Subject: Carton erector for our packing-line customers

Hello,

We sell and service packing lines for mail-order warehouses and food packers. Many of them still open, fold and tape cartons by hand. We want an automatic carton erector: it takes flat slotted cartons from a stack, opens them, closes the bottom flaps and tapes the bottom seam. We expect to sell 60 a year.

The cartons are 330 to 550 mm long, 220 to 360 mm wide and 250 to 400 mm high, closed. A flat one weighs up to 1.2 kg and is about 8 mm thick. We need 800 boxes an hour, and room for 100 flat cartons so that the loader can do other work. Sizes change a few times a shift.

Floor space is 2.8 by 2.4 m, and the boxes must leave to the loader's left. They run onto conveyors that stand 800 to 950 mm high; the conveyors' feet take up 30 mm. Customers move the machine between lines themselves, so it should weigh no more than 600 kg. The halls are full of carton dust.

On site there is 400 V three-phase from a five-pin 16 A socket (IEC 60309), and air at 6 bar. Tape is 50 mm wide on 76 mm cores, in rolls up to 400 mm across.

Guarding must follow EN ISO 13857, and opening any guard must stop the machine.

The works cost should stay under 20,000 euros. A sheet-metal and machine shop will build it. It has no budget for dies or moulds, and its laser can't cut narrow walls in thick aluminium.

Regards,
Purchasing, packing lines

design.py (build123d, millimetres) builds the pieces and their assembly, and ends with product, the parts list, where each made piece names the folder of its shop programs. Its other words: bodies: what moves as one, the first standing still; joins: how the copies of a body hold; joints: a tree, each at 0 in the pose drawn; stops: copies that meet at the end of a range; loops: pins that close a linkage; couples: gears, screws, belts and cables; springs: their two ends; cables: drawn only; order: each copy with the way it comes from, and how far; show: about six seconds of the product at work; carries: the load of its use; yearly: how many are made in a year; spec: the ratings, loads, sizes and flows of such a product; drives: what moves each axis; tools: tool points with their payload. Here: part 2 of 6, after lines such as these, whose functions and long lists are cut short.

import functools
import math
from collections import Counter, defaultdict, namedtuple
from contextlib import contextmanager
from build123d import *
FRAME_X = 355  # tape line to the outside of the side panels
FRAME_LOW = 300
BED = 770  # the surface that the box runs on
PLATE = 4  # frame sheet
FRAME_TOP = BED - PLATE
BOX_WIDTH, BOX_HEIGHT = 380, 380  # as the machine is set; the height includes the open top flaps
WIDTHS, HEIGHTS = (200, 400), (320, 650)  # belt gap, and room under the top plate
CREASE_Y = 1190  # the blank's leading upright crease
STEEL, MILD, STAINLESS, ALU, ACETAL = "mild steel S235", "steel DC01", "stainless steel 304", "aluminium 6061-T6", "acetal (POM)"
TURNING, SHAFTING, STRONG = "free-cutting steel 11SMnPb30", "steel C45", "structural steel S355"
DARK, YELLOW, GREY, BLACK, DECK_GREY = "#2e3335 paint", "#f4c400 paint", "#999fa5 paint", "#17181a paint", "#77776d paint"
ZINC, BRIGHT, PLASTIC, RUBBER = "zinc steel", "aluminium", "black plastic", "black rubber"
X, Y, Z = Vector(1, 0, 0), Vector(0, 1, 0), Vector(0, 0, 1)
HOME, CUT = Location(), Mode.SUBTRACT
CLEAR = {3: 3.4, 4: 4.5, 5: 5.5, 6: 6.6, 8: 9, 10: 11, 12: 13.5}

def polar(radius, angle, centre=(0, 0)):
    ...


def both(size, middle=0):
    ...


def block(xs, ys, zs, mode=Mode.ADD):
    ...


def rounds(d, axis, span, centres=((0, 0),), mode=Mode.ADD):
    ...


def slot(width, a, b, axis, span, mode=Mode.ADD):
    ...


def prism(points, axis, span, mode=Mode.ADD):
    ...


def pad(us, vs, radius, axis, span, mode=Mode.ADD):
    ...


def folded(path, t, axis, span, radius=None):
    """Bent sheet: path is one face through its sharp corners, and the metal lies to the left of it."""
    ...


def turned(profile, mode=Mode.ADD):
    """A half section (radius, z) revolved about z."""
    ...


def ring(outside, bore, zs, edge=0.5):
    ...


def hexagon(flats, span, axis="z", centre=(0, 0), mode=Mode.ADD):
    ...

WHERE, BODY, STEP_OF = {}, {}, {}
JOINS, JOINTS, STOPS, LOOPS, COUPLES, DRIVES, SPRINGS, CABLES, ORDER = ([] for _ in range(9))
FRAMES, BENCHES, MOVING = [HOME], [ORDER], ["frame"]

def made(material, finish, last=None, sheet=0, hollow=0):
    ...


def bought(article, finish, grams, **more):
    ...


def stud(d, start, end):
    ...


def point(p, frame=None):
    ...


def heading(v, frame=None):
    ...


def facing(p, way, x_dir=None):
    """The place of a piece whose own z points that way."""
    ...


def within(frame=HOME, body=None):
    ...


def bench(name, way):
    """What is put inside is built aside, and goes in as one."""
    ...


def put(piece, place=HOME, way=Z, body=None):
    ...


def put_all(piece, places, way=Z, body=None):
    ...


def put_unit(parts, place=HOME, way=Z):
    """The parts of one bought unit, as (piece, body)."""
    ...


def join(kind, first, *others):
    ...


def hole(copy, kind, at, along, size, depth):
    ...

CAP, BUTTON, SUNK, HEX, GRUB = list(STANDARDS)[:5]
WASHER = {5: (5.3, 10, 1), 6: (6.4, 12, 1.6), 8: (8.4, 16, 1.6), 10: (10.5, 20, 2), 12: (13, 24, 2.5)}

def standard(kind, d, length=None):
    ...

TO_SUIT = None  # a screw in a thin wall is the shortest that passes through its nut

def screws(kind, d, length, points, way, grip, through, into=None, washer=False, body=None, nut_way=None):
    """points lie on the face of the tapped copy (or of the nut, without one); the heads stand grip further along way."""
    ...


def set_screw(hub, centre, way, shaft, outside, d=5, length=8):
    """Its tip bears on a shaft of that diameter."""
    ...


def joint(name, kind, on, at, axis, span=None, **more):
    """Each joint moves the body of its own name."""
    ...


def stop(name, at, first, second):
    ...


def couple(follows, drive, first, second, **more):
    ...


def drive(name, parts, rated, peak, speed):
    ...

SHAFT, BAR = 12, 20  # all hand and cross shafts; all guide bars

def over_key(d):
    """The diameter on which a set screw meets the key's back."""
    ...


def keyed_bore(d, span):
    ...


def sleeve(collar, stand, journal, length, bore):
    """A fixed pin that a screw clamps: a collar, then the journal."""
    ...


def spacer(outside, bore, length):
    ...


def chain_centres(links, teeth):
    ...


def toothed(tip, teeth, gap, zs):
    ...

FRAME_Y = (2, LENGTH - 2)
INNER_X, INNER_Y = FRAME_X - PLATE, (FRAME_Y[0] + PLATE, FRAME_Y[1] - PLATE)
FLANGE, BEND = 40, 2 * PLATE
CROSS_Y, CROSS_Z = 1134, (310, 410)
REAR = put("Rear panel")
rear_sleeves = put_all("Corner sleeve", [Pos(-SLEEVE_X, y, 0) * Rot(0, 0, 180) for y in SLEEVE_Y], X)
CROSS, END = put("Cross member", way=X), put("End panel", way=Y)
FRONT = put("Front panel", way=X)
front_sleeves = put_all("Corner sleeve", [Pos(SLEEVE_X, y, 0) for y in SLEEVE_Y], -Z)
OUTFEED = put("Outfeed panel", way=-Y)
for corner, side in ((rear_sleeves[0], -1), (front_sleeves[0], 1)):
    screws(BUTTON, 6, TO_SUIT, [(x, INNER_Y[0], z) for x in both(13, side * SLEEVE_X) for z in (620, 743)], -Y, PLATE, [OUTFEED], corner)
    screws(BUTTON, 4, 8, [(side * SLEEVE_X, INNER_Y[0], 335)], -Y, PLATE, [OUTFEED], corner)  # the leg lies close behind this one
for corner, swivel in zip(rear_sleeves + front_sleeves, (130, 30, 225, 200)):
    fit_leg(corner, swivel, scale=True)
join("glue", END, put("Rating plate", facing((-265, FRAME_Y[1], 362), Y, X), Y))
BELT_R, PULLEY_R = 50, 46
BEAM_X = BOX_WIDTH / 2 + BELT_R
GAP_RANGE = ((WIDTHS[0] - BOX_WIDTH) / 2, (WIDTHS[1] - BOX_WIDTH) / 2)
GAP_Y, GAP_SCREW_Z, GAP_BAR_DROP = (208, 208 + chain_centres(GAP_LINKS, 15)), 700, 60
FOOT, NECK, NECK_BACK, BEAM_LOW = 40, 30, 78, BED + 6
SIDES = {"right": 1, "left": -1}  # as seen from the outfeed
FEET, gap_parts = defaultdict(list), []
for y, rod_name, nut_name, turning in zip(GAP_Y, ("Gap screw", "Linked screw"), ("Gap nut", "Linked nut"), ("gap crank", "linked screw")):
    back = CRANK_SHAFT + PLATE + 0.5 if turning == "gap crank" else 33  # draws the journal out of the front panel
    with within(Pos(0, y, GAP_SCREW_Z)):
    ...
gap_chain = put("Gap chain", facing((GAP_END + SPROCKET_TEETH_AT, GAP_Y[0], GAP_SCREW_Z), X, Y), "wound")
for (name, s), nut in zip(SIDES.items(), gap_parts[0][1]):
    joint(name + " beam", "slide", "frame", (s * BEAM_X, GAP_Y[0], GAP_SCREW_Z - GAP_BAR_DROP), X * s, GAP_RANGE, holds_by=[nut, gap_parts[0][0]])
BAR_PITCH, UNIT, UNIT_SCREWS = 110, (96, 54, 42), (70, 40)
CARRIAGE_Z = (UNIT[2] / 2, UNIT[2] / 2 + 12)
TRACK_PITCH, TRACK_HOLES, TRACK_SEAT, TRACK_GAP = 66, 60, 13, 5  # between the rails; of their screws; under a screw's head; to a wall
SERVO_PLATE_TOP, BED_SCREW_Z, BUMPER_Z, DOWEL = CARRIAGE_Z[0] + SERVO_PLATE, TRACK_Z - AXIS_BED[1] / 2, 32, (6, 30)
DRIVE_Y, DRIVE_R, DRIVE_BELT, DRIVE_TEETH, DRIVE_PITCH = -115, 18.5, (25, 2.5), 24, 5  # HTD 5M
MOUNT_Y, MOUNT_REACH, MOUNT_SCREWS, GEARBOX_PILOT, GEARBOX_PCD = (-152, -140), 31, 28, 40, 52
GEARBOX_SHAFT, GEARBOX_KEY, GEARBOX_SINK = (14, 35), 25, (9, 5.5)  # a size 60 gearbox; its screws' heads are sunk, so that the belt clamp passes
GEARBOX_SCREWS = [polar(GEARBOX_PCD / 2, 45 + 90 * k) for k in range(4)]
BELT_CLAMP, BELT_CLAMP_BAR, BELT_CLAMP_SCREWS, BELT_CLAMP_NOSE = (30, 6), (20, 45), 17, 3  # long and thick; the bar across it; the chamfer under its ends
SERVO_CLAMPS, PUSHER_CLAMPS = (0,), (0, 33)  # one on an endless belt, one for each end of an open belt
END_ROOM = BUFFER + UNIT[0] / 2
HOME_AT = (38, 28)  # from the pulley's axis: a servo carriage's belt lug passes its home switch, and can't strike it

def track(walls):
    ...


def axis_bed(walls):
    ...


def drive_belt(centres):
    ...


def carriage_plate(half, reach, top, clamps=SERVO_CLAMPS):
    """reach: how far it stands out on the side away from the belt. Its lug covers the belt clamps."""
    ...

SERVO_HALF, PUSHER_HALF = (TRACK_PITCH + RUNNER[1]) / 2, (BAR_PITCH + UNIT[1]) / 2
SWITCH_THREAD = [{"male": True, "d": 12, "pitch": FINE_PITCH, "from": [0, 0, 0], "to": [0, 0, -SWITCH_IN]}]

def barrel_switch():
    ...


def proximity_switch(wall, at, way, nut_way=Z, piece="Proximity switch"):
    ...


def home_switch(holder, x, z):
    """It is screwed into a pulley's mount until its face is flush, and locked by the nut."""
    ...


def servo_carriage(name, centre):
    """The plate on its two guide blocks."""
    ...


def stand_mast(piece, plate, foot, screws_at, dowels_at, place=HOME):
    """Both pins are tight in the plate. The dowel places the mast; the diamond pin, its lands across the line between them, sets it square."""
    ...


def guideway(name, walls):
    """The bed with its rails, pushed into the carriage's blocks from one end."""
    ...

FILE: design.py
def fix_guideway(name, bed, plate, walls, wall_copies, centre):
    span, ys = (walls[0] + END_ROOM - centre, walls[1] - END_ROOM - centre), both(TRACK_PITCH / 2)
    for x, out, wall, end in zip(walls, (-X, X), wall_copies, span):
        screws(BUTTON, 8, 20, [(x, y, BED_SCREW_Z) for y in (*ys, 0)], out * 50, PLATE, [wall], bed)
        for y in ys:
            bumper = put("Bumper", facing((x, y, BUMPER_Z), -out), Z)
            screws(BUTTON, 6, 10, [(x, y, BUMPER_Z)], out * 50, PLATE, [wall], bumper)
        stop(name, end, plate, bumper)
    joint(name, "slide", MOVING[-1], (centre, 0, 0), X, span)


def mount_screws(mount_copy, wall):
    screws(BUTTON, 6, 16, [(-MOUNT_REACH, sum(MOUNT_Y) / 2, z) for z in both(MOUNT_SCREWS)], -X * 50, PLATE, [wall], mount_copy)


def idler_end(name, place, wall, way):
    with within(place):
        with bench(name + " idler", way):
            holder = put("Idler mount")
            pin, wheel = put_unit([("Idler stud", None), ("Idler", name + " idler")], facing((0, DRIVE_Y, 0), -Y), Y)
            put(standard("Washer", 10), facing((0, MOUNT_Y[0], 0), -Y), -Y)
            put(standard("Nut", 10), facing((0, MOUNT_Y[0] - WASHER[10][2], 0), -Y), -Y)
        mount_screws(holder, wall)
    return wheel, holder


def drive_pulley(name, x, piece="Drive pulley", bore=SHAFT):
    pulley = put(piece, facing((x, DRIVE_Y, 0), -Y, X), Y, name + " pulley")
    set_screw(pulley, (x, DRIVE_Y - 21, 0), Z, bore, 30)
    set_screw(pulley, (x, DRIVE_Y - 21, 0), X, over_key(bore), 30, 4, 6)
    return pulley


def belt_drive(name, belt, plate, centre, pulley, pulley_x, idler, idler_x, clamps=SERVO_CLAMPS):
    belt = put(belt, facing((min(pulley_x, idler_x), DRIVE_Y, 0), Y, X), "threaded")
    inward = X * math.copysign(30, pulley_x + idler_x - 2 * centre)
    for x in clamps[::-1]:
        clamp = put("Belt clamp", Pos(centre + x, DRIVE_Y, 0), [-Z * 4, inward, -Y * 45], name)
        screws(CAP, 5, 16, [(centre + x, DRIVE_Y + v, CARRIAGE_Z[0]) for v in both(BELT_CLAMP_SCREWS)], -Z, CARRIAGE_Z[0] - DRIVE_R + BELT_CLAMP[1], [clamp], plate)
    joint(name + " pulley", "hinge", MOVING[-1], (pulley_x, DRIVE_Y, 0), Y)
    joint(name + " idler", "hinge", MOVING[-1], (idler_x, DRIVE_Y, 0), Y)
    couple(name + " pulley", name, pulley, clamp, belt=belt, ratio=360 / (DRIVE_TEETH * DRIVE_PITCH))
    couple(name + " idler", name + " pulley", idler, pulley, belt=belt)


def servo_axis(name, walls, wall_copies, plate, centre, way):
    """2.1 Nm x 5 x 0.9 on a 19.1 mm radius: 490 N; 600 rpm x 120 mm: 1.2 m/s. Gives the home switch, at the end where the carriage stands."""
    near, far = walls[0] + MOUNT_REACH, walls[1] - MOUNT_REACH
    with within(Pos(near, 0, 0)):
        with bench(name + " motor", way):
            holder = put("Motor mount")
            motor = put_unit([("Servo motor", None), ("Servo shaft", name + " pulley")], facing((0, MOUNT_Y[0], 0), Y, X), -Y)
            screws(CAP, 5, 16, [(u, MOUNT_Y[0], w) for u, w in GEARBOX_SCREWS], Y, MOUNT_Y[1] - MOUNT_Y[0] - GEARBOX_SINK[1], [holder], motor[0])
            pulley = drive_pulley(name, 0, "Servo pulley", GEARBOX_SHAFT[0])
        mount_screws(holder, wall_copies[0])
    idler, idler_holder = idler_end(name, Pos(far, 0, 0) * Rot(0, 180, 0), wall_copies[1], [X * 5, -Z * 900])
    belt_drive(name, name.capitalize() + " belt", plate, centre, pulley, near, idler, far)
    drive(name, motor, 490, 1200, 1200)
    holder, x = (holder, near + HOME_AT[0]) if centre < (near + far) / 2 else (idler_holder, far - HOME_AT[0])
    return home_switch(holder, x, HOME_AT[1])


# ---------------------------------------------------------------- swinging paddle: the rear flap kicker and the squaring arm
# In its own frame it hangs along -z from a pivot on x through a 40 mm bar, and swings toward -y.
MAST, PADDLE_FACE, PADDLE_LENGTH, PADDLE_HALF = 40, 28, 160, 26.5  # 1 mm of end play over the bushes' flanges
KICKER_LENGTH = 110  # the narrowest box's rear flap overhangs it, and lies on the flap breaker before it drops
LEVER_PIN, ANCHOR_PIN, CYLINDER_X, EYE = (-15, -59), (10, -311), 52, 16  # the full stroke of 80 mm turns it by 90 degrees
CYLINDER_LENGTH = math.dist(LEVER_PIN, ANCHOR_PIN)
CYLINDER, BUSH = "air cylinder 40 x 80 with rod eye, speed controls and reed switches", (16, 8, 2)
EYE_STANDS = {"Lever pin": 17.5, "Anchor pin": 24}  # both journals lie in one plane


def paddle_channel(length):
    with BuildPart() as p:
        folded([(-PADDLE_HALF, 10), (-PADDLE_HALF, -PADDLE_FACE), (PADDLE_HALF, -PADDLE_FACE), (PADDLE_HALF, 10)], PLATE, "z", (-length, -30))
        for xs in ((-PADDLE_HALF, PLATE - PADDLE_HALF), (PADDLE_HALF - PLATE, PADDLE_HALF)):
            prism([(-15, -31), (-15, 14, 12), (10, 14, 8), (10, -31)], "x", xs)
    return p.part


@made(STAINLESS, "stainless steel")
def make_paddle():
    return paddle_channel(PADDLE_LENGTH)


@made(STAINLESS, "stainless steel")
def make_short_paddle():
    return paddle_channel(KICKER_LENGTH)


@bought("sintered bronze flanged bush 12 x 16 x 8", "bronze", 9)
def make_flanged_bush():
    with BuildPart() as p:
        r, (outside, length, flange) = SHAFT / 2 + 0.03, BUSH
        turned([(r, flange), (11, flange), (11, 0), (outside / 2, 0), (outside / 2, flange - length + 0.5), (outside / 2 - 0.5, flange - length), (r, flange - length)])
    return p.part


@made("steel C45", "steel")
def make_pivot_pin():
    with BuildPart() as p:
        ring(SHAFT, 0, both(PADDLE_HALF - PLATE))
    return p.part


@made(STAINLESS, "stainless steel")
def make_lever_pin():
    return sleeve(16, EYE_STANDS["Lever pin"], 11.95, EYE + 0.4, 0)


@bought("wide washer M6, 18 x 1.6 (ISO 7093)", ZINC, 3)
def make_wide_washer():
    return spacer(18, WASHER[6][0], WASHER[6][2])


@made(TURNING, "steel")
def make_anchor_pin():
    return sleeve(18, EYE_STANDS["Anchor pin"], 11.95, EYE + 0.4, 8.5)


@bought(CYLINDER, BRIGHT, 650)
def make_cylinder_barrel():  # its rear eye is the origin
    with BuildPart() as p:
        turned([(0, 20), (20, 20), (22, 22), (22, 45), (20.8, 46), (20.8, 165), (22, 166), (22, 192), (20, 194), (14, 194), (14, 208), (0, 208)])
        slot(24, (0, 0), (0, 20), "x", both(EYE / 2 - 0.2))
        rounds(12, "x", (15, 34), [(0, 33), (0, 180)])
        rounds(SHAFT, "x", both(EYE), mode=CUT)
        rounds(14.1, "z", (60, 208), mode=CUT)
    return p.part


@bought(CYLINDER, "chrome", 240)
def make_cylinder_rod():
    with BuildPart() as p:
        rounds(14, "z", (62, CYLINDER_LENGTH - 12))
        hexagon(15, (CYLINDER_LENGTH - 40, CYLINDER_LENGTH - 10))
        rounds(26, "x", both(EYE / 2 - 0.2), [(0, CYLINDER_LENGTH)])
        rounds(SHAFT, "x", both(EYE), [(0, CYLINDER_LENGTH)], CUT)
    return p.part


def paddle(name, piece, bar, speed, side=1):
    """754 N at 6 bar on a 61 mm lever: 15 Nm at the start, 45 Nm at the best angle. side: of the cylinder, along x."""
    on = BODY[bar]
    hole(bar, "tight", (MAST / 2, 0, 0), -X, BUSH[0], MAST)
    for s in (1, -1):
        join("press", bar, put("Flanged bush", facing((s * MAST / 2, 0, 0), X * s), X * s, on))
    pin, out = put("Pivot pin", facing((0, 0, 0), X), X, name), X * side
    with bench(name + " paddle", -Y):
        arm, lever = put(piece, body=name), put("Lever pin", facing((side * PADDLE_HALF, *LEVER_PIN), out), out, name)
        join("weld", arm, lever)
    for s in (1, -1):
        screws(BUTTON, 6, 16, [(s * (PADDLE_HALF - PLATE), 0, 0)], X * s, PLATE, [arm], pin)
    anchor, tip = (side * MAST / 2, *ANCHOR_PIN), (side * (PADDLE_HALF + EYE_STANDS["Lever pin"] + EYE + 0.4), *LEVER_PIN)
    put("Anchor pin", facing(anchor, out), out, on)
    along = (Vector(0, *LEVER_PIN) - Vector(0, *ANCHOR_PIN)).normalized()
    cylinder = put_unit([("Cylinder barrel", name + " cylinder"), ("Cylinder rod", name + " rod")], facing((side * (CYLINDER_X + 0.2), *ANCHOR_PIN), along, out), out)
    screws(CAP, 8, 55, [anchor], out, EYE_STANDS["Anchor pin"] + EYE + 0.4, [], bar, washer=True)
    put("Wide washer", facing(tip, out), out * 5, name)
    screws(BUTTON, 6, 10, [tip], out, WASHER[6][2], [], lever)
    joint(name, "hinge", on, (0, 0, 0), -X, (0, 90))
    joint(name + " cylinder", "hinge", on, (side * CYLINDER_X, *ANCHOR_PIN), X)
    joint(name + " rod", "slide", name + " cylinder", (side * CYLINDER_X, *LEVER_PIN), along, (0, 80))
    LOOPS.append({"between": [name + " rod", name], "at": point((side * CYLINDER_X, *LEVER_PIN)), "axis": heading(X)})
    drive(name, cylinder, 15, 45, speed)
    return cylinder[0]


# ---------------------------------------------------------------- suction cups
CUP_REACH, STEMS, NIPPLE = 60, (52, 16), 6


def suction_cup(stem):
    """z = 0 bears on the holder."""
    with BuildPart() as p:
        top, end = CUP_REACH, -stem - NIPPLE
        turned([(2.5, end), (4, end), (4, -stem), (5, -stem), (5, 0), (9, 0), (9, 6), (7, 6), (7, top - 34), (13, top - 34), (13, top - 27), (24, top - 20, 1.5), (14, top - 12), (25, top - 1), (25, top), (23, top), (11, top - 11), (2.5, top - 11)])
    return p.part


@bought("bellows suction cup 50 mm NBR on M10 hollow stem", RUBBER, 75, threads=stud(10, (0, 0, -25), (0, 0, -STEMS[0])))
def make_suction_cup():
    return suction_cup(STEMS[0])


@bought("bellows suction cup 50 mm NBR on short M10 hollow stem with elbow", RUBBER, 60, threads=stud(10, (0, 0, -2), (0, 0, -STEMS[1])))
def make_short_cup():
    return suction_cup(STEMS[1])


DISTRIBUTOR, OUTLETS = (110, 30, 25), [16 * k - 40 for k in range(6)]


@bought("vacuum distributor, 12 mm inlet, six push-in outlets with shut-off cocks", "#3d6ea5 plastic", 160)
def make_distributor():  # along x, standing on z = 0
    with BuildPart() as p:
        block(both(DISTRIBUTOR[0] / 2 + 12), both(DISTRIBUTOR[1] / 2), (0, 4))
        block(both(DISTRIBUTOR[0] / 2 - 2), both(DISTRIBUTOR[1] / 2), (0, DISTRIBUTOR[2]))
        rounds(12, "z", (0, DISTRIBUTOR[2] + 6), [(x, 0) for x in OUTLETS])
    return p.part


def mounted(piece, wall, at, way, x_dir, seats, d, length, grip, kind=CAP):
    """A unit that stands on its own z = 0, and is screwed to a wall."""
    with within(facing(at, way, x_dir)):
        unit = put(piece, body=BODY[wall])
        screws(kind, d, length, [(*seat, 0) for seat in seats], Z, grip, [unit], wall)
    return unit


def distributor(wall, at, inlet):
    return mounted("Distributor", wall, at, -X, inlet, [(x, 0) for x in both(DISTRIBUTOR[0] / 2 + 5)], 4, 12, 4)


def cups(piece, holder, points, way, grip, slotted=()):
    for cup_at in points:
        if cup_at not in slotted:
            hole(holder, "plain", cup_at, -way, 10.5, grip)
    names = put_all(piece, [facing(at, way) for at in points], way)
    put_all(standard("Nut", 10), [facing(Vector(*at) - way * grip, -way) for at in points], -way)
    return names


# ---------------------------------------------------------------- conduits: each carriage's hose, air tubes and lead run in one, clamped at both ends
CONDUIT_D, CONDUIT_BEND, CLAMP_LENGTH, CLAMP_BORE_Z, CLAMP_FLOOR = 25, 75, 22, 20, 3
CLAMP_SCREWS = [(0, y) for y in both(5.5)]


@bought("snap-in clamp for 25 mm corrugated conduit, with strain relief", PLASTIC, 12)
def make_conduit_clamp():  # the conduit leaves toward +y
    with BuildPart() as p:
        top = CLAMP_BORE_Z + 12
        prism([(-16, 0), (16, 0), (16, top, 5), (-16, top, 5)], "y", both(CLAMP_LENGTH / 2))
        rounds(CONDUIT_D + 0.2, "y", both(CLAMP_LENGTH / 2), [(0, CLAMP_BORE_Z)], CUT)
        block(both(10), both(CLAMP_LENGTH / 2), (CLAMP_BORE_Z, top), CUT)
        rounds(8, "z", (CLAMP_FLOOR, CLAMP_BORE_Z), CLAMP_SCREWS, CUT)
    return p.part


def conduit_clamp(wall, at, way, leaves, length=TO_SUIT):
    return mounted("Conduit clamp", wall, at, way, leaves.cross(way), CLAMP_SCREWS, 4, length, CLAMP_FLOOR)


# ---------------------------------------------------------------- transfer carriage
# Four cups stand beside the mast, so that their lips go back to 1,849, behind the widest blank, and forward to 1,179, where the belts have the shortest box.
TRANSFER_Z, TRANSFER_WALLS, TRANSFER_AT = 360, (CROSS_Y, INNER_Y[1]), 1819
TRANSFER_MAST_AHEAD, TRANSFER_TOP, KICKER_Z = 20, 1015, BED - 2 - PADDLE_FACE
TRANSFER_CUP_X, TRANSFER_CUPS, CUP_PLATE = 72, (820, 960), 6
TRANSFER = Pos(0, 0, TRANSFER_Z) * Rot(0, 0, 90)
TRANSFER_MAST_Y, TRANSFER_FOOT = TRANSFER_AT + TRANSFER_MAST_AHEAD, TRANSFER_Z + SERVO_PLATE_TOP
LOOP_X, LOOP_Z = -80, FRAME_LOW + CLAMP_BORE_Z + 2 * CONDUIT_BEND  # the conduit rolls on the floor pan
LOOP_ENDS = (1496, TRANSFER_AT - (UNIT[0] - CLAMP_LENGTH) / 2)  # y of its fixed and its moving clamp


@made(ALU, BRIGHT)
def make_transfer_bed():
    return axis_bed(TRANSFER_WALLS)


@bought("profile rail HGR25, 790 long", "steel", 2540)
def make_transfer_rail():
    return track(TRANSFER_WALLS)


@bought("toothed belt HTD 5M, 25 wide, endless, 1595 long", RUBBER, 150)
def make_transfer_belt():
    return drive_belt(TRANSFER_WALLS[1] - TRANSFER_WALLS[0] - 2 * MOUNT_REACH)


@made(ALU, BRIGHT)
def make_transfer_plate():
    return carriage_plate(SERVO_HALF, SERVO_HALF, SERVO_PLATE_TOP)


@made(ALU, BRIGHT)
def make_transfer_mast():
    with BuildPart() as p:
        block(both(MAST / 2), both(MAST / 2), (0, TRANSFER_TOP - TRANSFER_FOOT))
    return p.part


@made(ALU, BRIGHT)
def make_cup_plate():
    with BuildPart() as p:
        a, w, (low, high) = TRANSFER_CUP_X + 18, MAST / 2, TRANSFER_CUPS
        half = [(a, low - 18, 12), (a, low + 18, 12), (w, low + 18, 10), (w, high - 18, 10), (a, high - 18, 12), (a, high + 18, 12)]
        prism(half + [(-x, z, r) for x, z, r in half[::-1]], "y", (0, CUP_PLATE))
    return p.part


@made(STEEL, ZINC, sheet=3)
def make_conduit_bracket():
    with BuildPart() as p:
        x = LOOP_X + CLAMP_BORE_Z
        folded([(x, LOOP_Z + 16), (x, TRANSFER_FOOT), (-23, TRANSFER_FOOT)], 3, "y", both(CLAMP_LENGTH / 2))
    return p.part


with within(TRANSFER):
    with bench("transfer carriage", Z):
        transfer_plate = servo_carriage("transfer", TRANSFER_AT)
        with within(TRANSFER.inverse() * Pos(0, TRANSFER_MAST_Y, 0), "transfer"):
            mast = stand_mast("Transfer mast", transfer_plate, (0, 0, TRANSFER_FOOT), [(0, y) for y in both(11)], [(x, -10) for x in both(12)], Pos(0, 0, TRANSFER_FOOT))
            transfer_distributor = distributor(mast, (-MAST / 2, 0, sum(TRANSFER_CUPS) / 2), -Z)
            cup_plate = put("Cup plate", Pos(0, MAST / 2, 0), Y)
            screws(BUTTON, 6, 20, [(x, MAST / 2, z) for x, z in zip(both(9), both(45, sum(TRANSFER_CUPS) / 2))], Y, CUP_PLATE, [cup_plate], mast)
            transfer_cups = cups("Short cup", cup_plate, [(x, MAST / 2, z) for x in both(TRANSFER_CUP_X) for z in TRANSFER_CUPS], -Y, CUP_PLATE)
            with within(Pos(0, 0, KICKER_Z)):
                kicker_cylinder = paddle("kicker", "Short paddle", mast, 300)
        with within(TRANSFER.inverse() * Pos(0, LOOP_ENDS[1], 0), "transfer"):
            bracket = put("Conduit bracket")
            screws(CAP, 5, 12, [(x, 0, TRANSFER_FOOT) for x in (-44, -31)], Z, 3, [bracket], transfer_plate)
            transfer_clamp = conduit_clamp(bracket, (LOOP_X + CLAMP_BORE_Z, 0, LOOP_Z), -X, Y)
        transfer_bed = guideway("transfer", TRANSFER_WALLS)
    fix_guideway("transfer", transfer_bed, transfer_plate, TRANSFER_WALLS, (CROSS, END), TRANSFER_AT)
    transfer_home = servo_axis("transfer", TRANSFER_WALLS, (CROSS, END), transfer_plate, TRANSFER_AT, [X * 200, Z * 130, Y * 80, Z * 800])

# ---------------------------------------------------------------- pick carriage
PICK_Y, PICK_Z, PICK_WALLS = 1045, 440, both(INNER_X)
PICK_AT = -BOX_WIDTH / 2 - CUP_REACH - MAST / 2
HOLDER_WIDTH, HOLDER_Z, HOLDER_Y = 50, (840, 1235), (CREASE_Y + 25, 1525, 1605)
PICK_CUPS, CUP_SLOT, HEAD_BARS, HEAD_BAR_Y = (875, 1035), (950, 1040), (1085, 1200), (CREASE_Y, 1650)
HEAD_BAR, PICK_FOOT, PICK_CLAMP_Z = 20, PICK_Z + SERVO_PLATE_TOP, sum(HEAD_BARS) / 2
PICK = Pos(0, PICK_Y, PICK_Z)


@made(ALU, BRIGHT)
def make_pick_bed():  # with its rails it twists 0.04 degrees under the head's 40 Nm
    return axis_bed(PICK_WALLS)


@bought("profile rail HGR25, 692 long", "steel", 2220)
def make_pick_rail():
    return track(PICK_WALLS)


@bought("toothed belt HTD 5M, 25 wide, endless, 1400 long", RUBBER, 135)
def make_pick_belt():
    return drive_belt(2 * (INNER_X - MOUNT_REACH))


@made(ALU, BRIGHT)
def make_pick_plate():
    return carriage_plate(SERVO_HALF, HOLDER_Y[0] + HOLDER_WIDTH / 2 - PICK_Y, SERVO_PLATE_TOP)


def holder_bar(low):
    with BuildPart() as p:
        block(both(MAST / 2), both(HOLDER_WIDTH / 2), (low, HOLDER_Z[1]))
        slot(11, (0, CUP_SLOT[0]), (0, CUP_SLOT[1]), "x", both(MAST / 2), CUT)
        rounds(HEAD_BAR + 0.1, "y", both(HOLDER_WIDTH / 2), [(0, z) for z in HEAD_BARS], CUT)
    return p.part


@made(ALU, BRIGHT)
def make_pick_mast():
    return holder_bar(PICK_FOOT)


@made(ALU, BRIGHT)
def make_cup_holder():
    return holder_bar(HOLDER_Z[0])


@made(ALU, BRIGHT)
def make_head_bar():
    with BuildPart() as p:
        rounds(HEAD_BAR, "y", HEAD_BAR_Y)
    return p.part


KNOB_STUD = 36


@bought("star knob 40 with M8 x 36 stud", PLASTIC, 35, threads=stud(8, (0, 0, KNOB_STUD), (0, 0, 0)))
def make_star_knob():  # the stud's tip is the origin
    with BuildPart() as p:
        turned([(0, 0), (4, 0), (4, KNOB_STUD), (8, KNOB_STUD), (8, KNOB_STUD + 10), (20, KNOB_STUD + 13), (20, KNOB_STUD + 23, 3), (0, KNOB_STUD + 23)])
        rounds(12, "z", (KNOB_STUD + 5, KNOB_STUD + 25), [polar(22, 60 * k) for k in range(6)], CUT)
    return p.part


def knob(clamped, at, way, depth):
    hole(clamped, "tapped", Vector(*at) + way * depth, -way, 8, depth + 2)
    return put("Star knob", facing(at, way), way, BODY[clamped])


with within(PICK):
    with bench("pick carriage", [Z * 100, X * 70, Z * 900]):
        pick_plate = servo_carriage("pick", PICK_AT)
        with within(PICK.inverse() * Pos(PICK_AT, 0, 0), "pick"):
            corners, dowels = [(x, y) for x in both(12) for y in both(16)], [(0, y) for y in both(16)]
            holders = [stand_mast("Pick mast", pick_plate, (0, HOLDER_Y[0], PICK_FOOT), corners, dowels, Pos(0, HOLDER_Y[0], 0))]
            put_all("Head bar", [Pos(0, 0, z) for z in HEAD_BARS], Y)
            for z in HEAD_BARS:
                set_screw(holders[0], (0, HOLDER_Y[0], z), -X, HEAD_BAR, MAST, 8, 10)
            for y in HOLDER_Y[1:]:  # they slide on the bars, and the upper cups in their slots; drawn clamped, without joints
                holders.append(put("Cup holder", Pos(0, y, 0), Y))
                knob(holders[-1], (0, y, HEAD_BARS[1] + HEAD_BAR / 2), Z, HOLDER_Z[1] - HEAD_BARS[1] - HEAD_BAR / 2)
            pick_cups = [cup for holder, y in zip(holders, HOLDER_Y) for cup in cups("Suction cup", holder, [(MAST / 2, y, z) for z in PICK_CUPS], X, MAST, [(MAST / 2, y, PICK_CUPS[1])])]
            pick_distributor = distributor(holders[1], (-MAST / 2, HOLDER_Y[1], HEAD_BARS[0] + 35), Z)
            pick_clamp = conduit_clamp(holders[0], (0, CREASE_Y, PICK_CLAMP_Z), -Y, Z, 12)
        pick_bed = guideway("pick", PICK_WALLS)
    fix_guideway("pick", pick_bed, pick_plate, PICK_WALLS, (REAR, FRONT), PICK_AT)
    pick_home = servo_axis("pick", PICK_WALLS, (REAR, FRONT), pick_plate, PICK_AT, [Z * 80, X * 200, Y * 150, Z * 800])

PAN, PAN_Y, PAN_NOTCH = 1.5, (800, INNER_Y[1] - 4), (-235, 1835)  # leads leave through the notch


@made(MILD, DARK, sheet=PAN)
def make_floor_pan():  # keeps hands from the toothed belts
    with BuildPart() as p:
        a, (x, y), (start, end) = FRAME_X - 10, PAN_NOTCH, PAN_Y
        prism([(-a, start, 8), (a, start, 8), (a, y, 8), (295, y, 5), (295, end, 8), (x, end, 8), (x, y, 5), (-a, y, 8)], "z", (FRAME_LOW - PAN, FRAME_LOW))
    return p.part


pan = put("Floor pan", way=[-Z * 20, -Y * 200, X * 800])
for wall, s in ((FRONT, 1), (REAR, -1)):
    screws(BUTTON, 6, TO_SUIT, [(s * (FRAME_X - 26), y, FRAME_LOW) for y in (830, 1380, 1800)], -Z, PAN, [pan], wall)
pan_clamp = conduit_clamp(pan, (LOOP_X, LOOP_ENDS[0], FRAME_LOW), Z, Y)

# ================================================================ bed and flap folder
BED_END, BED_LIP, WELL = 749, 720, ((62, 60, 246.5), (74.5, 246.5, 703.5))  # half width, from, to
SKI_Y, SKI_TOP, PLOUGH_D, FOLDER_Z = (880, 1145), BED + 1, 10, (722, BED - 1)
# The ploughs end level with the bed, and start behind the curved guide, clear of the opening box.
TAPE_EYE_Z, TAPE_EYE_TONGUE = 612, 40  # under the belt gap's bar, and over the largest roll
PLOUGH = [(35, BED_END + PLATE, BED - PLOUGH_D / 2), (35, BED_END + 50, BED - PLOUGH_D / 2), (212, 1035, 610)]


@made(STEEL, DECK_GREY, sheet=PLATE)
def make_bed():
    with BuildPart() as p:
        block(both(FRAME_X), (FRAME_Y[0], BED_END - BEND - 1), (FRAME_TOP, BED))
        folded([(BED_END, BED_LIP), (BED_END, BED), (BED_END - 20, BED)], PLATE, "x", both(90))
        for half, start, end in WELL:
            block(both(half), (start, end), (FRAME_TOP, BED), CUT)
        for s in SIDES.values():
            for y in GAP_Y:  # the ends of these slots stop the belt beams
                block((s * (BEAM_X + GAP_RANGE[0] - FOOT / 2), s * (BEAM_X + GAP_RANGE[1] + FOOT / 2)), both(NECK / 2 + 2, y - NECK_BACK), (FRAME_TOP, BED), CUT)
    return p.part


@made(STAINLESS, "stainless steel")
def make_folder_plate():
    with BuildPart() as p:
        w, low = TAPE_EYE_TONGUE / 2, TAPE_EYE_Z - 17
        half = [(w, low, 8), (w, FOLDER_Z[0], 8), (80, FOLDER_Z[0], 4), (80, FOLDER_Z[1], 4)]
        prism(half + [(-x, z, r) for x, z, r in half[::-1]], "y", (BED_END, BED_END + PLATE))
    return p.part


@bought("photoelectric switch M12x1, 24 V PNP, with background suppression at 80 mm, with plug", "chrome", 30, threads=SWITCH_THREAD)
def make_tape_eye():  # sees the tape between roll and guide roller, and reports it broken or finished
    return barrel_switch()


@made(STAINLESS, "stainless steel")
def make_breaker_web():  # the long flaps close on either side of it
    with BuildPart() as p:
        low, high = FOLDER_Z[0] + 3, SKI_TOP - 3
        prism([(BED_END + PLATE, low), (SKI_Y[1] - 115, low, 20), (SKI_Y[1] - 55, high - 8), (SKI_Y[1] - 55, high), (SKI_Y[0] + 10, high), (SKI_Y[0] - 10, 752, 10), (BED_END + PLATE, 752)], "x", both(PLATE / 2))
    return p.part


@made(STAINLESS, "stainless steel")
def make_flap_breaker():  # folds the front short flap
    with BuildPart() as p:
        folded([polar(45, -30, (SKI_Y[1] - 40, SKI_TOP)), (SKI_Y[1] - 40, SKI_TOP), (SKI_Y[0], SKI_TOP)], 3, "x", both(25))
    return p.part


PLOUGH_BEND = 40


@made(STAINLESS, "stainless steel")
def make_plough():  # folds a long flap; along y, bent toward +x
    with BuildPart() as p:
        run = Vector(*PLOUGH[2]) - Vector(*PLOUGH[1])
        straight = PLOUGH[1][1] - PLOUGH[0][1]
        with BuildLine():
            FilletPolyline((0, 0), (0, straight), (math.hypot(run.X, run.Z), straight + run.Y), radius=PLOUGH_BEND)
        with BuildSketch(Plane.XZ):
            Circle(PLOUGH_D / 2)
        sweep()
    return p.part


BED_PLATE = put("Bed")
for wall, s in ((FRONT, 1), (REAR, -1)):
    screws(BUTTON, 6, TO_SUIT, [(s * (FRAME_X - 26), y, FRAME_TOP) for y in (185, 430, 675)], Z, PLATE, [BED_PLATE], wall)
for name in SIDES:
    for end in GAP_RANGE:
        stop(name + " beam", end, FEET[name][0], BED_PLATE)
with bench("flap folder", Z):
    folder, web = put("Folder plate"), put("Breaker web", way=Y)
    join("weld", web, folder, put("Flap breaker"))  # TIG
    droop = math.degrees(math.atan2(PLOUGH[1][2] - PLOUGH[2][2], PLOUGH[2][0] - PLOUGH[1][0]))
    join("weld", folder, *put_all("Plough", [Pos(s * PLOUGH[0][0], *PLOUGH[0][1:]) * Rot(0, 90 - s * (90 - droop), 0) for s in (1, -1)], Y))
screws(CAP, 6, TO_SUIT, [(x, BED_END, 733) for x in both(17)], Y, PLATE, [folder], BED_PLATE)
tape_eye = proximity_switch(folder, (0, BED_END + PLATE, TAPE_EYE_Z), Y, -Z * 40, "Tape eye")

# ================================================================ taping head
# Its own frame: the middle of the well, on the bed. Places are (y, z); the box moves toward -y.
HEAD_Y, HEAD_HALF, HEAD_LENGTH, HEAD_DEPTH, CHEEK, CHEEK_X = 475, 42, 456, 145, 3, 27
TAPE, TAPE_CORE, TAPE_ROLL, DRUM_DROP = 50, 76, 150, 385  # room for a roll of 410
ROLLER_D = 40

# The roller arms are cranked, so that the box meets the roller first. The tape goes from the roll over the guide roller, under the one-way
# roller, which takes its sticky side, over the shoe's rod, and up between shoe and retainer: so its cut end stands ready at the applying roller.
ARM_ELBOW, SHOE_ROD, SHOE_AT, SHOE_HEIGHT, SHOE_SHEET, SHOE_SCREWS = (56, 24), (47, 20), (-36, 39), 30, 1.5, (12, 24)
ROD_D, ARM_REACH, ARM_EAR, ARM_SWING, EAR_ANGLE, EAR_WIDTH = 10, 105, 40, 42, 129, 18
APPLY_PIVOT, WIPE_PIVOT, APPLY_ANGLE = (190, -55), (-190, -55), 120
# The knife arm is drawn pressed down, from its pivot. The box runs up its nose and holds it down by the shoe;
# as the box leaves the shoe, the blade springs up 68 mm behind it, and that much tape is left for the wiping roller.
KNIFE_PIVOT, KNIFE_SWING, KNIFE_TAIL, KNIFE_SHOE, KNIFE_NOSE = (-50, -22), 12, (78, 280), (30, 102), (124, -7)
LINK_ENDS = (polar(ARM_EAR, APPLY_ANGLE + EAR_ANGLE, APPLY_PIVOT), polar(ARM_EAR, 360 - APPLY_ANGLE - EAR_ANGLE, WIPE_PIVOT))
WIPE_TAIL = 540 - APPLY_ANGLE - EAR_ANGLE
GUIDE_ROLLERS, BLADE_AT, BLADE_BAR, BLADE = ((120, -128), (205, -128)), (104, -20), 12, 1.2
# The blade guard hooks over the teeth. The box lays it down by its horns, and holds it there until 18 mm after the knife has sprung.
HOOD_PIVOT, HORN, HORN_WIDTH, HOOD_SHEET, HOOD_FACE, HOOD_DOWN = (85, -24), (84, 100), 8, 1, BLADE_AT[0] - BLADE_BAR / 2 - BLADE, 50
HOOD_RADIUS = math.hypot(*HOOD_PIVOT)
HOOD_SWING = round(math.degrees(math.atan2(-HOOD_PIVOT[1], -HOOD_PIVOT[0]) - math.acos((HORN[0] ** 2 + HOOD_RADIUS**2 - ((HORN_WIDTH + ROD_D) / 2) ** 2) / (2 * HORN[0] * HOOD_RADIUS))) - HORN[1], 1)
HOOD_SPRING_LEGS = ((HOOD_FACE - HOOD_SHEET - 0.4, 2), (BLADE_AT[0] - BLADE_BAR / 2 - 0.4, -32))  # their tips, on the guard and on the blade bar


def stop_rod(pivot, reach, angle, side):
    return polar((EAR_WIDTH + ROD_D) / 2, angle + 90 * side, polar(reach, angle, pivot))


WIPE_STOPS = (stop_rod(WIPE_PIVOT, 28, WIPE_TAIL, 1), stop_rod(WIPE_PIVOT, 28, WIPE_TAIL - ARM_SWING, -1))
KNIFE_STOPS = (stop_rod(KNIFE_PIVOT, 62, KNIFE_TAIL[1], 1), stop_rod(KNIFE_PIVOT, 62, KNIFE_TAIL[1] - KNIFE_SWING, -1))
WIPE_HOOK, KNIFE_HOOK = polar(ARM_EAR, WIPE_TAIL, WIPE_PIVOT), polar(*KNIFE_TAIL, KNIFE_PIVOT)
SPRING_SPAN = math.dist(WIPE_HOOK, KNIFE_STOPS[1])
KNIFE_ANCHOR = polar(SPRING_SPAN, -5, KNIFE_HOOK)
SPRING_LENGTH, NECK_D, NECK_WIDTH = round(SPRING_SPAN - ROD_D, 1), 7, 3  # the loops lie in necks of the rods
ROLLER_SPRING = {"wire": 1.8, "outer": 13, "active_coils": 36, "free_length": 84, "fitted_length": SPRING_LENGTH}  # 12 to 33 N at the rollers
KNIFE_SPRING = {"wire": 1.4, "outer": 11, "active_coils": 44, "free_length": 78, "fitted_length": SPRING_LENGTH}  # 13 to 25 N at the blade
LEDGE, LEDGE_X, LEDGE_Y, FINGER_NOTCH = (40, 6, 140), 81, 140, (18, 100)
# For a new roll the head is lifted by the notches in its flanges, up to the raised top plate, and carried out between the belts; that second move is left out
HEAD_LIFT = round(HEIGHTS[1] - polar(ARM_REACH, APPLY_ANGLE, APPLY_PIVOT)[1] - ROLLER_D / 2, 1)


def head_side(s):
    with BuildPart() as p:
        folded([(s * HEAD_HALF, -HEAD_DEPTH), (s * HEAD_HALF, CHEEK - PLATE), (s * (WELL[1][0] - 0.5), CHEEK - PLATE)][::-s], CHEEK, "y", both(HEAD_LENGTH / 2))
        pad(both(FINGER_NOTCH[0], s * WELL[1][0]), both(FINGER_NOTCH[1] / 2), 8, "z", (-PLATE, 0), CUT)
    return p.part


@made(STEEL, ZINC)
def make_head_right_side():
    return head_side(1)


@made(STEEL, ZINC)
def make_head_left_side():
    return head_side(-1)


@made(STEEL, ZINC)
def make_ledge():
    with BuildPart() as p:
        block(both(LEDGE[0] / 2), both(LEDGE[2] / 2), (-PLATE - LEDGE[1], -PLATE))
    return p.part


def cross_rod(half, neck=False):
    with BuildPart() as p:
        rounds(ROD_D, "z", both(half))
        if neck:
            turned([(NECK_D / 2, -NECK_WIDTH / 2), (ROD_D, -NECK_WIDTH / 2), (ROD_D, NECK_WIDTH / 2), (NECK_D / 2, NECK_WIDTH / 2)], CUT)
    return p.part


@made(STAINLESS, "stainless steel")
def make_head_rod():
    return cross_rod(HEAD_HALF)


@made(STAINLESS, "stainless steel")
def make_anchor_rod():
    return cross_rod(HEAD_HALF, True)


@made(STAINLESS, "stainless steel")
def make_arm_rod():
    return cross_rod(CHEEK_X)


@made(STAINLESS, "stainless steel")
def make_hook_rod():
    return cross_rod(CHEEK_X, True)


@made(STEEL, ZINC)
def make_roller_cheek():  # the roller lies along +y from the pivot
    with BuildPart() as p:
        for end in ((0, 0), (ARM_REACH, 0)):
            slot(24, end, ARM_ELBOW, "x", both(CHEEK / 2))
        slot(EAR_WIDTH, polar(ARM_EAR, EAR_ANGLE), polar(-ARM_EAR, EAR_ANGLE), "x", both(CHEEK / 2))
        rounds(ROD_D + 0.25, "x", both(CHEEK), mode=CUT)
    return p.part


@made(STEEL, ZINC)
def make_knife_cheek():  # it stands 5 mm above the teeth
    with BuildPart() as p:
        bed, (y, z) = -KNIFE_PIVOT[1], BLADE_AT
        prism([(-4, 8), (KNIFE_SHOE[0], bed, 6), (KNIFE_SHOE[1], bed, 12), (*KNIFE_NOSE, 4), (y + 12, z - 18, 6), (y - 14, z - 18, 10), (0, -14)], "x", both(CHEEK / 2))
        rounds(22, "x", both(CHEEK / 2))
        slot(EAR_WIDTH, (0, 0), polar(KNIFE_TAIL[0], KNIFE_TAIL[1] - KNIFE_SWING), "x", both(CHEEK / 2))
        rounds(ROD_D + 0.25, "x", both(CHEEK), mode=CUT)
    return p.part


@made(STEEL, ZINC)
def make_blade_bar():
    with BuildPart() as p:
        block(both(CHEEK_X), both(15), both(BLADE_BAR / 2))
    return p.part


@bought("toothed tape blade 52 mm, hardened", "steel", 14)
def make_blade():
    with BuildPart() as p:
        teeth = [(26 - 2 * k, 33 + 4 * (k % 2)) for k in range(27)]
        prism([(-26, -8), (26, -8), *teeth], "z", (0, BLADE))
        prism([(31, 0), (37.2, 1.1), (37.2, 0)], "x", both(27), CUT)
    return p.part


@made(STAINLESS, "stainless steel")
def make_blade_guard():
    with BuildPart() as p:
        a, t, (y, z) = CHEEK_X - 0.5, HOOD_SHEET, HOOD_PIVOT
        folded([(a, HOOD_FACE - 8), (a, HOOD_FACE), (-a, HOOD_FACE), (-a, HOOD_FACE - 8)], t, "z", (-8, 14))
        folded([(HOOD_FACE, 10), (HOOD_FACE, 18), (HOOD_FACE + 4, 18)], t, "x", both(a - 3))
        for xs in ((-a, t - a), (a - t, a)):
            prism([(y, z), (y + 8, z), (y + 8, 14), (y - 7, 14)], "x", xs)
            rounds(16, "x", xs, [HOOD_PIVOT])
            slot(HORN_WIDTH, HOOD_PIVOT, polar(*HORN, HOOD_PIVOT), "x", xs)
        rounds(ROD_D + 0.2, "x", both(a), [HOOD_PIVOT], CUT)
    return p.part


@bought("torsion spring, wire 1, 13 outside, 6 turns, wound up by 45 degrees as fitted: 35 Nmm", "steel", 2, material="spring steel", flexible=True)
def make_guard_spring():
    with BuildPart() as p:
        rounds(13, "x", both(3.5), [HOOD_PIVOT])
        rounds(11, "x", both(3.5), [HOOD_PIVOT], CUT)
        for angle, tip, xs in zip((-10, 265), HOOD_SPRING_LEGS, ((2, 3), (-3, -2))):
            slot(0.98, polar(6, angle, HOOD_PIVOT), tip, "x", xs)
    return p.part


@made(STAINLESS, "stainless steel")
def make_tape_shoe():  # the tape's back slides on y = 0
    with BuildPart() as p:
        folded([(CHEEK_X, -18), (CHEEK_X, 0), (-CHEEK_X, 0), (-CHEEK_X, -18)], SHOE_SHEET, "z", (0, SHOE_HEIGHT))
    return p.part


@made(STAINLESS, "stainless steel")
def make_tape_retainer():  # only its two narrow bars meet the glue
    with BuildPart() as p:
        a, zs = CHEEK_X + CHEEK, (SHOE_SCREWS[0] - 6, SHOE_HEIGHT)
        folded([(-a, -17), (-a, 1), (a, 1), (a, -17)], SHOE_SHEET, "z", zs)
        pad(both(23), (zs[0] + 3, zs[1] - 3), 3, "y", (0, 5), CUT)
    return p.part


@made(STEEL, ZINC)
def make_head_link():
    with BuildPart() as p:
        slot(16, *LINK_ENDS, "x", (0, CHEEK))
        rounds(8.2, "x", (0, CHEEK), LINK_ENDS, CUT)
    return p.part


@made(TURNING, "steel")
def make_link_pin():
    return sleeve(12, 3.5, 7.95, CHEEK + 0.3, 5.5)


@made(ACETAL, "white plastic")
def make_arm_ring():
    return spacer(16, ROD_D + 0.2, HEAD_HALF - CHEEK_X - CHEEK - 0.2)


@bought("rubber-covered roller 40 x 53, 10 mm plain bore", "#c8321e plastic", 70)
def make_tape_roller():
    return spacer(ROLLER_D, ROD_D + 0.1, 2 * CHEEK_X - 1)


@made(ACETAL, "white plastic")
def make_guide_roller():
    return spacer(22, ROD_D + 0.2, 2 * HEAD_HALF - 1)


@bought("knurled tape roller 22 x 84 with one-way clutch on a sleeve, 10 mm bore", BRIGHT, 90)
def make_clutch_roller():  # the head's sides clamp its sleeve
    with BuildPart() as p:
        ring(14, ROD_D + 0.1, (0, 2 * HEAD_HALF))
        ring(22, 13, (1, 2 * HEAD_HALF - 1))
    return p.part


def tension_spring(sizes):
    with BuildPart() as p:
        rounds(sizes["outer"], "z", (0, SPRING_LENGTH))
        rounds(sizes["outer"] - 2 * sizes["wire"], "z", (0, SPRING_LENGTH), mode=CUT)
    return p.part


@made("spring steel", "steel")
def make_roller_spring():
    return tension_spring(ROLLER_SPRING)


@made("spring steel", "steel")
def make_knife_spring():
    return tension_spring(KNIFE_SPRING)


DRUM_FACE, DRUM_LENGTH, DRUM_PLATE, BRAKE_GAP = HEAD_HALF + CHEEK, 54, 8, 1.2
GRIP_RING, GRIP_RINGS, GRIP_GROOVE = (71, 3), (16, 40), (71.4, 4)  # O-rings, squeezed 23 % by the roll's core


@made(STEEL, ZINC)
def make_drum_bracket():
    with BuildPart() as p:
        prism([(-32, -95, 6), (-20, -DRUM_DROP - 20, 15), (20, -DRUM_DROP - 20, 15), (32, -95, 6)], "x", (-DRUM_FACE - DRUM_PLATE, -DRUM_FACE))
    return p.part


@made(TURNING, "steel")
def make_drum_pin():
    return sleeve(24, DRUM_FACE - TAPE / 2 - 4, 12.9, DRUM_LENGTH + BRAKE_GAP, 8.5)


@bought("wave spring 13.2 x 22 of 0.3 strip, 2.5 high unloaded, 30 N at 1.2", "steel", 1, material="spring steel")
def make_brake_spring():  # 0.1 Nm on the drum; drawn flat, as high as it is fitted
    with BuildPart() as p:
        ring(22, 13.2, (0, BRAKE_GAP), 0.1)
    return p.part


@made(ACETAL, "#c8321e plastic")
def make_tape_drum():  # takes a 76 mm tape core
    with BuildPart() as p:
        r, root = TAPE_CORE / 2 - 0.2, GRIP_GROOVE[0] / 2
        turned([(6.6, 0), (r + 6, 0), (r + 6, 4), (r, 4), (r, DRUM_LENGTH - 2), (r - 2, DRUM_LENGTH), (6.6, DRUM_LENGTH)])
        for low, high in (both(GRIP_GROOVE[1] / 2, z) for z in GRIP_RINGS):
            turned([(root, low), (r + 1, low), (r + 1, high), (root, high)], CUT)
    return p.part


@bought("ORING 71x3", RUBBER, 2, material="rubber NBR")
def make_grip_ring():
    with BuildPart() as p:
        Torus(sum(GRIP_RING) / 2, GRIP_RING[1] / 2)
    return p.part


@bought("roll of packing tape 50 mm on a 76 mm core", "#a9773f plastic", 600, prop=True)
def make_tape_roll():
    return spacer(TAPE_ROLL, TAPE_CORE, TAPE)


def head_arm(name, cheek, pivot, angle, mirrored, rods, hook=None):
    """Two cheeks on cross rods; rods are (y, z) with the arm along +y, and one may take a spring's hook. Gives the cheeks."""
    frame = Pos(0, *pivot) * Rot(0, 0, 180 * mirrored) * Rot(angle, 0, 0)
    with within(frame, name):
        xs = both(CHEEK_X + CHEEK / 2)
        cheeks = [put(cheek, Pos(xs[0], 0, 0))]
        ties = [put("Hook rod" if at == hook else "Arm rod", facing((0, *at), X), X) for at in rods]
        if cheek == "Roller cheek":
            put("Tape roller", facing((0.5 - CHEEK_X, ARM_REACH, 0), X), X)
            if SHOE_ROD in rods:
                shoe = put("Tape shoe", shoe_place := Rot(-angle, 0, 0) * Pos(0, *SHOE_AT), X)
        else:
            with within(Pos(0, *BLADE_AT) * Rot(90, 0, 0)), bench("blade", X):
                carrier = put("Blade bar")
                blade = put("Blade", Pos(0, 0, BLADE_BAR / 2))
                screws(BUTTON, 4, 8, [(x, 0, BLADE_BAR / 2) for x in both(7)], Z, BLADE, [blade], carrier)
            with bench("blade guard", X):
                hood = put("Blade guard", body="blade guard"), put("Guard spring", way=-Y * 40)
            SPRINGS.append({"copy": hood[1], "from": [name, point((-2.5, *HOOD_SPRING_LEGS[1]))], "to": ["blade guard", point((2.5, *HOOD_SPRING_LEGS[0]))]})
            joint("blade guard", "hinge", name, (0, *HOOD_PIVOT), X, (0, HOOD_SWING))
            stop("blade guard", 0, hood[0], blade)
            stop("blade guard", HOOD_SWING, hood[0], head_rods[2])
        cheeks.append(put(cheek, Pos(xs[1], 0, 0), X))
        for side, s in zip(cheeks, (-1, 1)):
            for tie, at in zip(ties, rods):
                spot = point((s * CHEEK_X, *at), Pos(0, -HEAD_Y, -BED) * FRAMES[-1])
                if spot[0] > 0 and any(math.dist(spot[1:], end) < 1 for end in LINK_ENDS):
                    linked.append((side, tie, spot))
                else:
                    screws(BUTTON, 5, 12, [(s * CHEEK_X, *at)], X * s, CHEEK, [side], tie)
            if cheek == "Knife cheek":
                screws(BUTTON, 5, 12, [(s * CHEEK_X, BLADE_AT[0], z) for z in both(8, BLADE_AT[1])], X * s, CHEEK, [side], carrier)
        if SHOE_ROD in rods:
            with within(shoe_place):
                retainer = put("Tape retainer", way=Y * 40)
                for side, s in zip(cheeks, (-1, 1)):
                    screws(BUTTON, 4, 10, [(s * (CHEEK_X - SHOE_SHEET), -10, z) for z in SHOE_SCREWS], X * s, CHEEK + 2 * SHOE_SHEET, [retainer, side, shoe])
    return cheeks


with within(Pos(0, HEAD_Y, BED)):
    ledge_at = [(s, y) for s in (-1, 1) for y in both(LEDGE_Y)]
    ledges = put_all("Ledge", [Pos(s * LEDGE_X, y, 0) for s, y in ledge_at], -Z * 20)
    for ledge, (s, y) in zip(ledges, ledge_at):
        screws(SUNK, 4, 10, [(s * (LEDGE_X + 8), v, -PLATE) for v in both(50, y)], Z, PLATE, [BED_PLATE], ledge)
    with within(body="taping head"), bench("taping head", Z * 500):  # rollers and drum turn on their rods, without joints
        head_left, linked, arms = put("Head left side"), [], {}
        rod_places = [APPLY_PIVOT, WIPE_PIVOT, KNIFE_PIVOT, *WIPE_STOPS, *KNIFE_STOPS, KNIFE_ANCHOR, *GUIDE_ROLLERS]
        head_rods = [put("Anchor rod" if at in (KNIFE_STOPS[1], KNIFE_ANCHOR) else "Head rod", facing((0, *at), X), X) for at in rod_places]
        for rod, at in zip(head_rods, rod_places):
            screws(BUTTON, 5, 12, [(-HEAD_HALF, *at)], -X, CHEEK, [head_left], rod)
        put_all("Arm ring", [facing((-HEAD_HALF, *at), X) for at in rod_places[:3]], X)
        put("Clutch roller", facing((-HEAD_HALF, *GUIDE_ROLLERS[0]), X), X)
        put("Guide roller", facing((0.5 - HEAD_HALF, *GUIDE_ROLLERS[1]), X), X)
        ears = [(ARM_REACH, 0), polar(ARM_EAR, EAR_ANGLE), polar(-ARM_EAR, EAR_ANGLE)]
        for name, pivot, mirrored in (("applying arm", APPLY_PIVOT, False), ("wiping arm", WIPE_PIVOT, True)):
            with bench(name, X):
                arms[name] = head_arm(name, "Roller cheek", pivot, APPLY_ANGLE, mirrored, ears + [SHOE_ROD] * (not mirrored), mirrored and ears[1])
        with bench("knife arm", X):
            tail = polar(KNIFE_TAIL[0], KNIFE_TAIL[1] - KNIFE_SWING)
            arms["knife arm"] = head_arm("knife arm", "Knife cheek", KNIFE_PIVOT, KNIFE_SWING, False, [tail, HOOD_PIVOT], tail)
        for side, tie, spot in linked:
            put("Link pin", facing((CHEEK_X + CHEEK, *spot[1:]), X), X, BODY[side])
        put("Head link", Pos(CHEEK_X + CHEEK + 3.65, 0, 0), X, "head link")
        for side, tie, spot in linked:
            screws(BUTTON, 5, 20, [spot], X, 2 * CHEEK + 3.8, [side], tie)
        for name, piece, hook, anchor in (("wiping arm", "Roller spring", WIPE_HOOK, KNIFE_STOPS[1]), ("knife arm", "Knife spring", KNIFE_HOOK, KNIFE_ANCHOR)):
            along = (Vector(0, *hook) - Vector(0, *anchor)).normalized()
            start = Vector(0, *anchor) + along * ((SPRING_SPAN - SPRING_LENGTH) / 2)
            spring = put(piece, facing(start, along), -Z)
            SPRINGS.append({"copy": spring, "from": ["taping head", point(start)], "to": [name, point(start + along * SPRING_LENGTH)]})
        put_all("Arm ring", [facing((HEAD_HALF, *at), -X) for at in rod_places[:3]], X)
        head_right = put("Head right side", way=X)
        for rod, at in zip(head_rods, rod_places):
            screws(BUTTON, 5, 12, [(HEAD_HALF, *at)], X, CHEEK, [head_right], rod)
        bracket = put("Drum bracket", way=-X)
        screws(BUTTON, 6, 16, [(-HEAD_HALF, y, z) for y, z in ((-18, -107), (18, -107), (0, -134))], -X, DRUM_PLATE + CHEEK, [bracket, head_left])
        with within(facing((-DRUM_FACE, 0, -DRUM_DROP), X)):
            stand = DRUM_FACE - TAPE / 2 - 4
            put("Drum pin")
            put("Brake spring", Pos(0, 0, stand))
            drum = put("Tape drum", Pos(0, 0, stand + BRAKE_GAP))
            rings = [put("Grip ring", Pos(0, 0, stand + BRAKE_GAP + z), "threaded") for z in GRIP_RINGS]
            join("press", drum, *rings)
            screws(CAP, 8, 80, [(0, 0, 0)], Z, stand + DRUM_LENGTH + BRAKE_GAP, [], bracket, washer=True)
            join("press", put("Tape roll", Pos(0, 0, stand + BRAKE_GAP + 4)), *rings)
    joint("taping head", "slide", "frame", (0, 0, 0), Z, (0, HEAD_LIFT), after={"top plate": HEIGHTS[1] - BOX_HEIGHT})
    stop("taping head", 0, head_left, ledges[0])
    stop("taping head", HEAD_LIFT, "Tape roller-1", "Top plate-1")
    joint("wiping arm", "hinge", "taping head", (0, *WIPE_PIVOT), -X, (0, ARM_SWING))
    joint("applying arm", "hinge", "taping head", (0, *APPLY_PIVOT), X)
    joint("head link", "hinge", "wiping arm", (CHEEK_X + 8, *LINK_ENDS[1]), X)
    joint("knife arm", "hinge", "taping head", (0, *KNIFE_PIVOT), -X, (0, KNIFE_SWING))
    LOOPS.append({"between": ["head link", "applying arm"], "at": point((CHEEK_X + 8, *LINK_ENDS[0])), "axis": heading(X)})
    for name, swing, first in (("wiping arm", ARM_SWING, 3), ("knife arm", KNIFE_SWING, 5)):
        stop(name, 0, arms[name][0], head_rods[first])
        stop(name, swing, arms[name][0], head_rods[first + 1])

# ================================================================ side belts
# A unit's own frame lies on its pulleys' centre line, at the underside of the beam.
# The belt's face stands 5 mm proud of its covers, and the motor, set outward, stays 9 mm behind it.
PULLEY_Y, BELT_LINKS, BEAM_POST, BEAM_POSTS, CROWN = (70, 910), 78, 25, (460, 760), 0.4
WHEEL_TEETH, WHEEL_TIP, MOTOR_OUT = 21, 34, 20
BELT_CENTRES, BELT_SPAN = chain_centres(BELT_LINKS, WHEEL_TEETH), PULLEY_Y[1] - PULLEY_Y[0]
CHAIN_SKEW = math.degrees(math.asin(MOTOR_OUT / BELT_CENTRES))
MOTOR_Y = polar(BELT_CENTRES, 90 - CHAIN_SKEW, (0, PULLEY_Y[0]))[1]
PULLEY_Z, BELT_Z, COVER_Z, AXLE_TOP = (8, 80), (9, 79), (81, 106), 101
COVER_HALF, COVER_OUT, COVER_FRAME, LID = BELT_R - 5, 82, AXLE_TOP - COVER_Z[0], COVER_Z[1] - AXLE_TOP
MOTOR_PLATE, TAKE_UP = both(68, MOTOR_Y), 3  # it slides either way to tension the chain
MOTOR_PLATE_SCREWS = [(x, y) for x, half in ((-35, 55), (72, 45)) for y in both(half, MOTOR_Y)]
CHAIN_LID_SCREWS, CORNER_BAR, CORNER_Z = ((-36.5, 215), (-35.5, 255), (59.5, 215), (66, 255)), 16, 44
HUB_TOP, AXLE, BEARING, BEAM_OUT, BEAM_START = 86, 15, (35, 11), 58, 12
HUB_R, WHEEL_SCREWS_R = 26.5, 22  # both inside the chain's link plates (ISO 606)
IDLER_SLOT = [(0, PULLEY_Y[1] - 10), (0, PULLEY_Y[1] + 5)]  # the belt goes on slack at one end, and is stretched toward the other
BELT_MOTOR, BELT_RATIO = "geared motor 400 V 0.18 kW 1370 rpm, gearbox 20:1, 14 mm shaft", 20


def beam(s):
    """A tray under the belt, with guards up the outer side and round the outfeed corner."""
    with BuildPart() as p:
        out, start, top = s * BEAM_OUT, BEAM_START, COVER_Z[0] - 2
        prism([(-s * 44, start + BEND + 1, 20), (s * (BEAM_OUT - BEND - 1), start + BEND + 1), (s * (BEAM_OUT - BEND - 1), PULLEY_Y[1] + 44, 43), (-s * 44, PULLEY_Y[1] + 44, 35)], "z", (0, PLATE))
        folded([(s * 30, 0), (out, 0), (out, top)][::s], PLATE, "y", (start + BEND + 1, PULLEY_Y[1]))
        folded([(start, top), (start, 0), (start + 30, 0)], PLATE, "x", (-s * 8, s * (BEAM_OUT - BEND - 1)))
        slot(CLEAR[8], *IDLER_SLOT, "z", (0, PLATE), CUT)
    return p.part


@made(STEEL, DARK, sheet=PLATE)
def make_right_beam():
    return beam(1)


@made(STEEL, DARK, sheet=PLATE)
def make_left_beam():
    return beam(-1)


@made(ALU, DARK)
def make_corner_bar():  # closes the corner between the tray's two guards
    with BuildPart() as p:
        block(both(CORNER_BAR / 2), both(CORNER_BAR / 2), both(35))
    return p.part


@made(STEEL, DARK)
def make_tension_lug():
    with BuildPart() as p:
        block(both(12), (-5, 5), (-16, 0))
    return p.part


@made(STEEL, ZINC)
def make_belt_backing():
    with BuildPart() as p:
        folded([(-PULLEY_R + 0.3, BELT_Z[1] - 2), (-PULLEY_R + 0.3, PLATE), (-17, PLATE)], 3, "y", both(BELT_SPAN / 2 - 60))
    return p.part


@made(ALU, BRIGHT)
def make_beam_post():
    with BuildPart() as p:
        rounds(BEAM_POST, "z", (PLATE, COVER_Z[0]))
    return p.part


@made("steel C45", "steel")
def make_pulley_axle():  # seats for two 6202 bearings
    with BuildPart() as p:
        r = AXLE / 2
        turned([(0, PLATE), (9.5, PLATE), (10, PLATE + 0.5), (10, PULLEY_Z[0]), (r, PULLEY_Z[0]), (r, AXLE_TOP - 1), (r - 1, AXLE_TOP), (0, AXLE_TOP)])
    return p.part


@made(TURNING, "steel")
def make_axle_ring():
    return spacer(20, AXLE + 0.2, AXLE_TOP - HUB_TOP)


@made(ALU, BRIGHT)
def make_belt_pulley():
    with BuildPart() as p:
        seat, (low, high) = (BEARING[0] - 0.01) / 2, PULLEY_Z  # the outer rings of the 6202 turn with the load, so they sit tight
        bore = [(seat + 0.5, HUB_TOP), (seat, HUB_TOP - 0.5), (seat, HUB_TOP - BEARING[1]), (15, HUB_TOP - BEARING[1]), (15, low + BEARING[1]), (seat, low + BEARING[1]), (seat, low + 0.5), (seat + 0.5, low)]
        r = PULLEY_R - CROWN  # the crown keeps the belt in the middle
        turned([(r - 1, low), (r, low + 1), (PULLEY_R, low + 24), (PULLEY_R, high - 24), (r, high - 1), (r - 1, high), (HUB_R, high), (HUB_R, HUB_TOP), *bore])
    return p.part


def bearing_ring(outside, bore):
    with BuildPart() as p:
        rounds(outside, "z", (0, BEARING[1]))
        rounds(bore, "z", (0, BEARING[1]), mode=CUT)
    return p.part


@bought("BEARING 6202", "steel", 15)
def make_inner_ring():
    return bearing_ring(21.4, AXLE)


@bought("BEARING 6202", "steel", 30)
def make_outer_ring():
    return bearing_ring(BEARING[0], 21.9)


@bought(f"plate wheel 06B, {WHEEL_TEETH} teeth, 30 mm bore", "blackened steel", 95)
def make_plate_wheel():
    with BuildPart() as p:
        toothed(WHEEL_TIP, WHEEL_TEETH, 6.4, (0, 5))
        rounds(30, "z", (0, 5), mode=CUT)
    return p.part


@bought(f"sprocket 06B, {WHEEL_TEETH} teeth, 14 mm bore with keyway", "blackened steel", 240)
def make_motor_sprocket():
    with BuildPart() as p:
        toothed(WHEEL_TIP, WHEEL_TEETH, 6.4, (0, 5))
        ring(34, 0, (-20, 1))
        keyed_bore(14, (-20, 5))
    return p.part
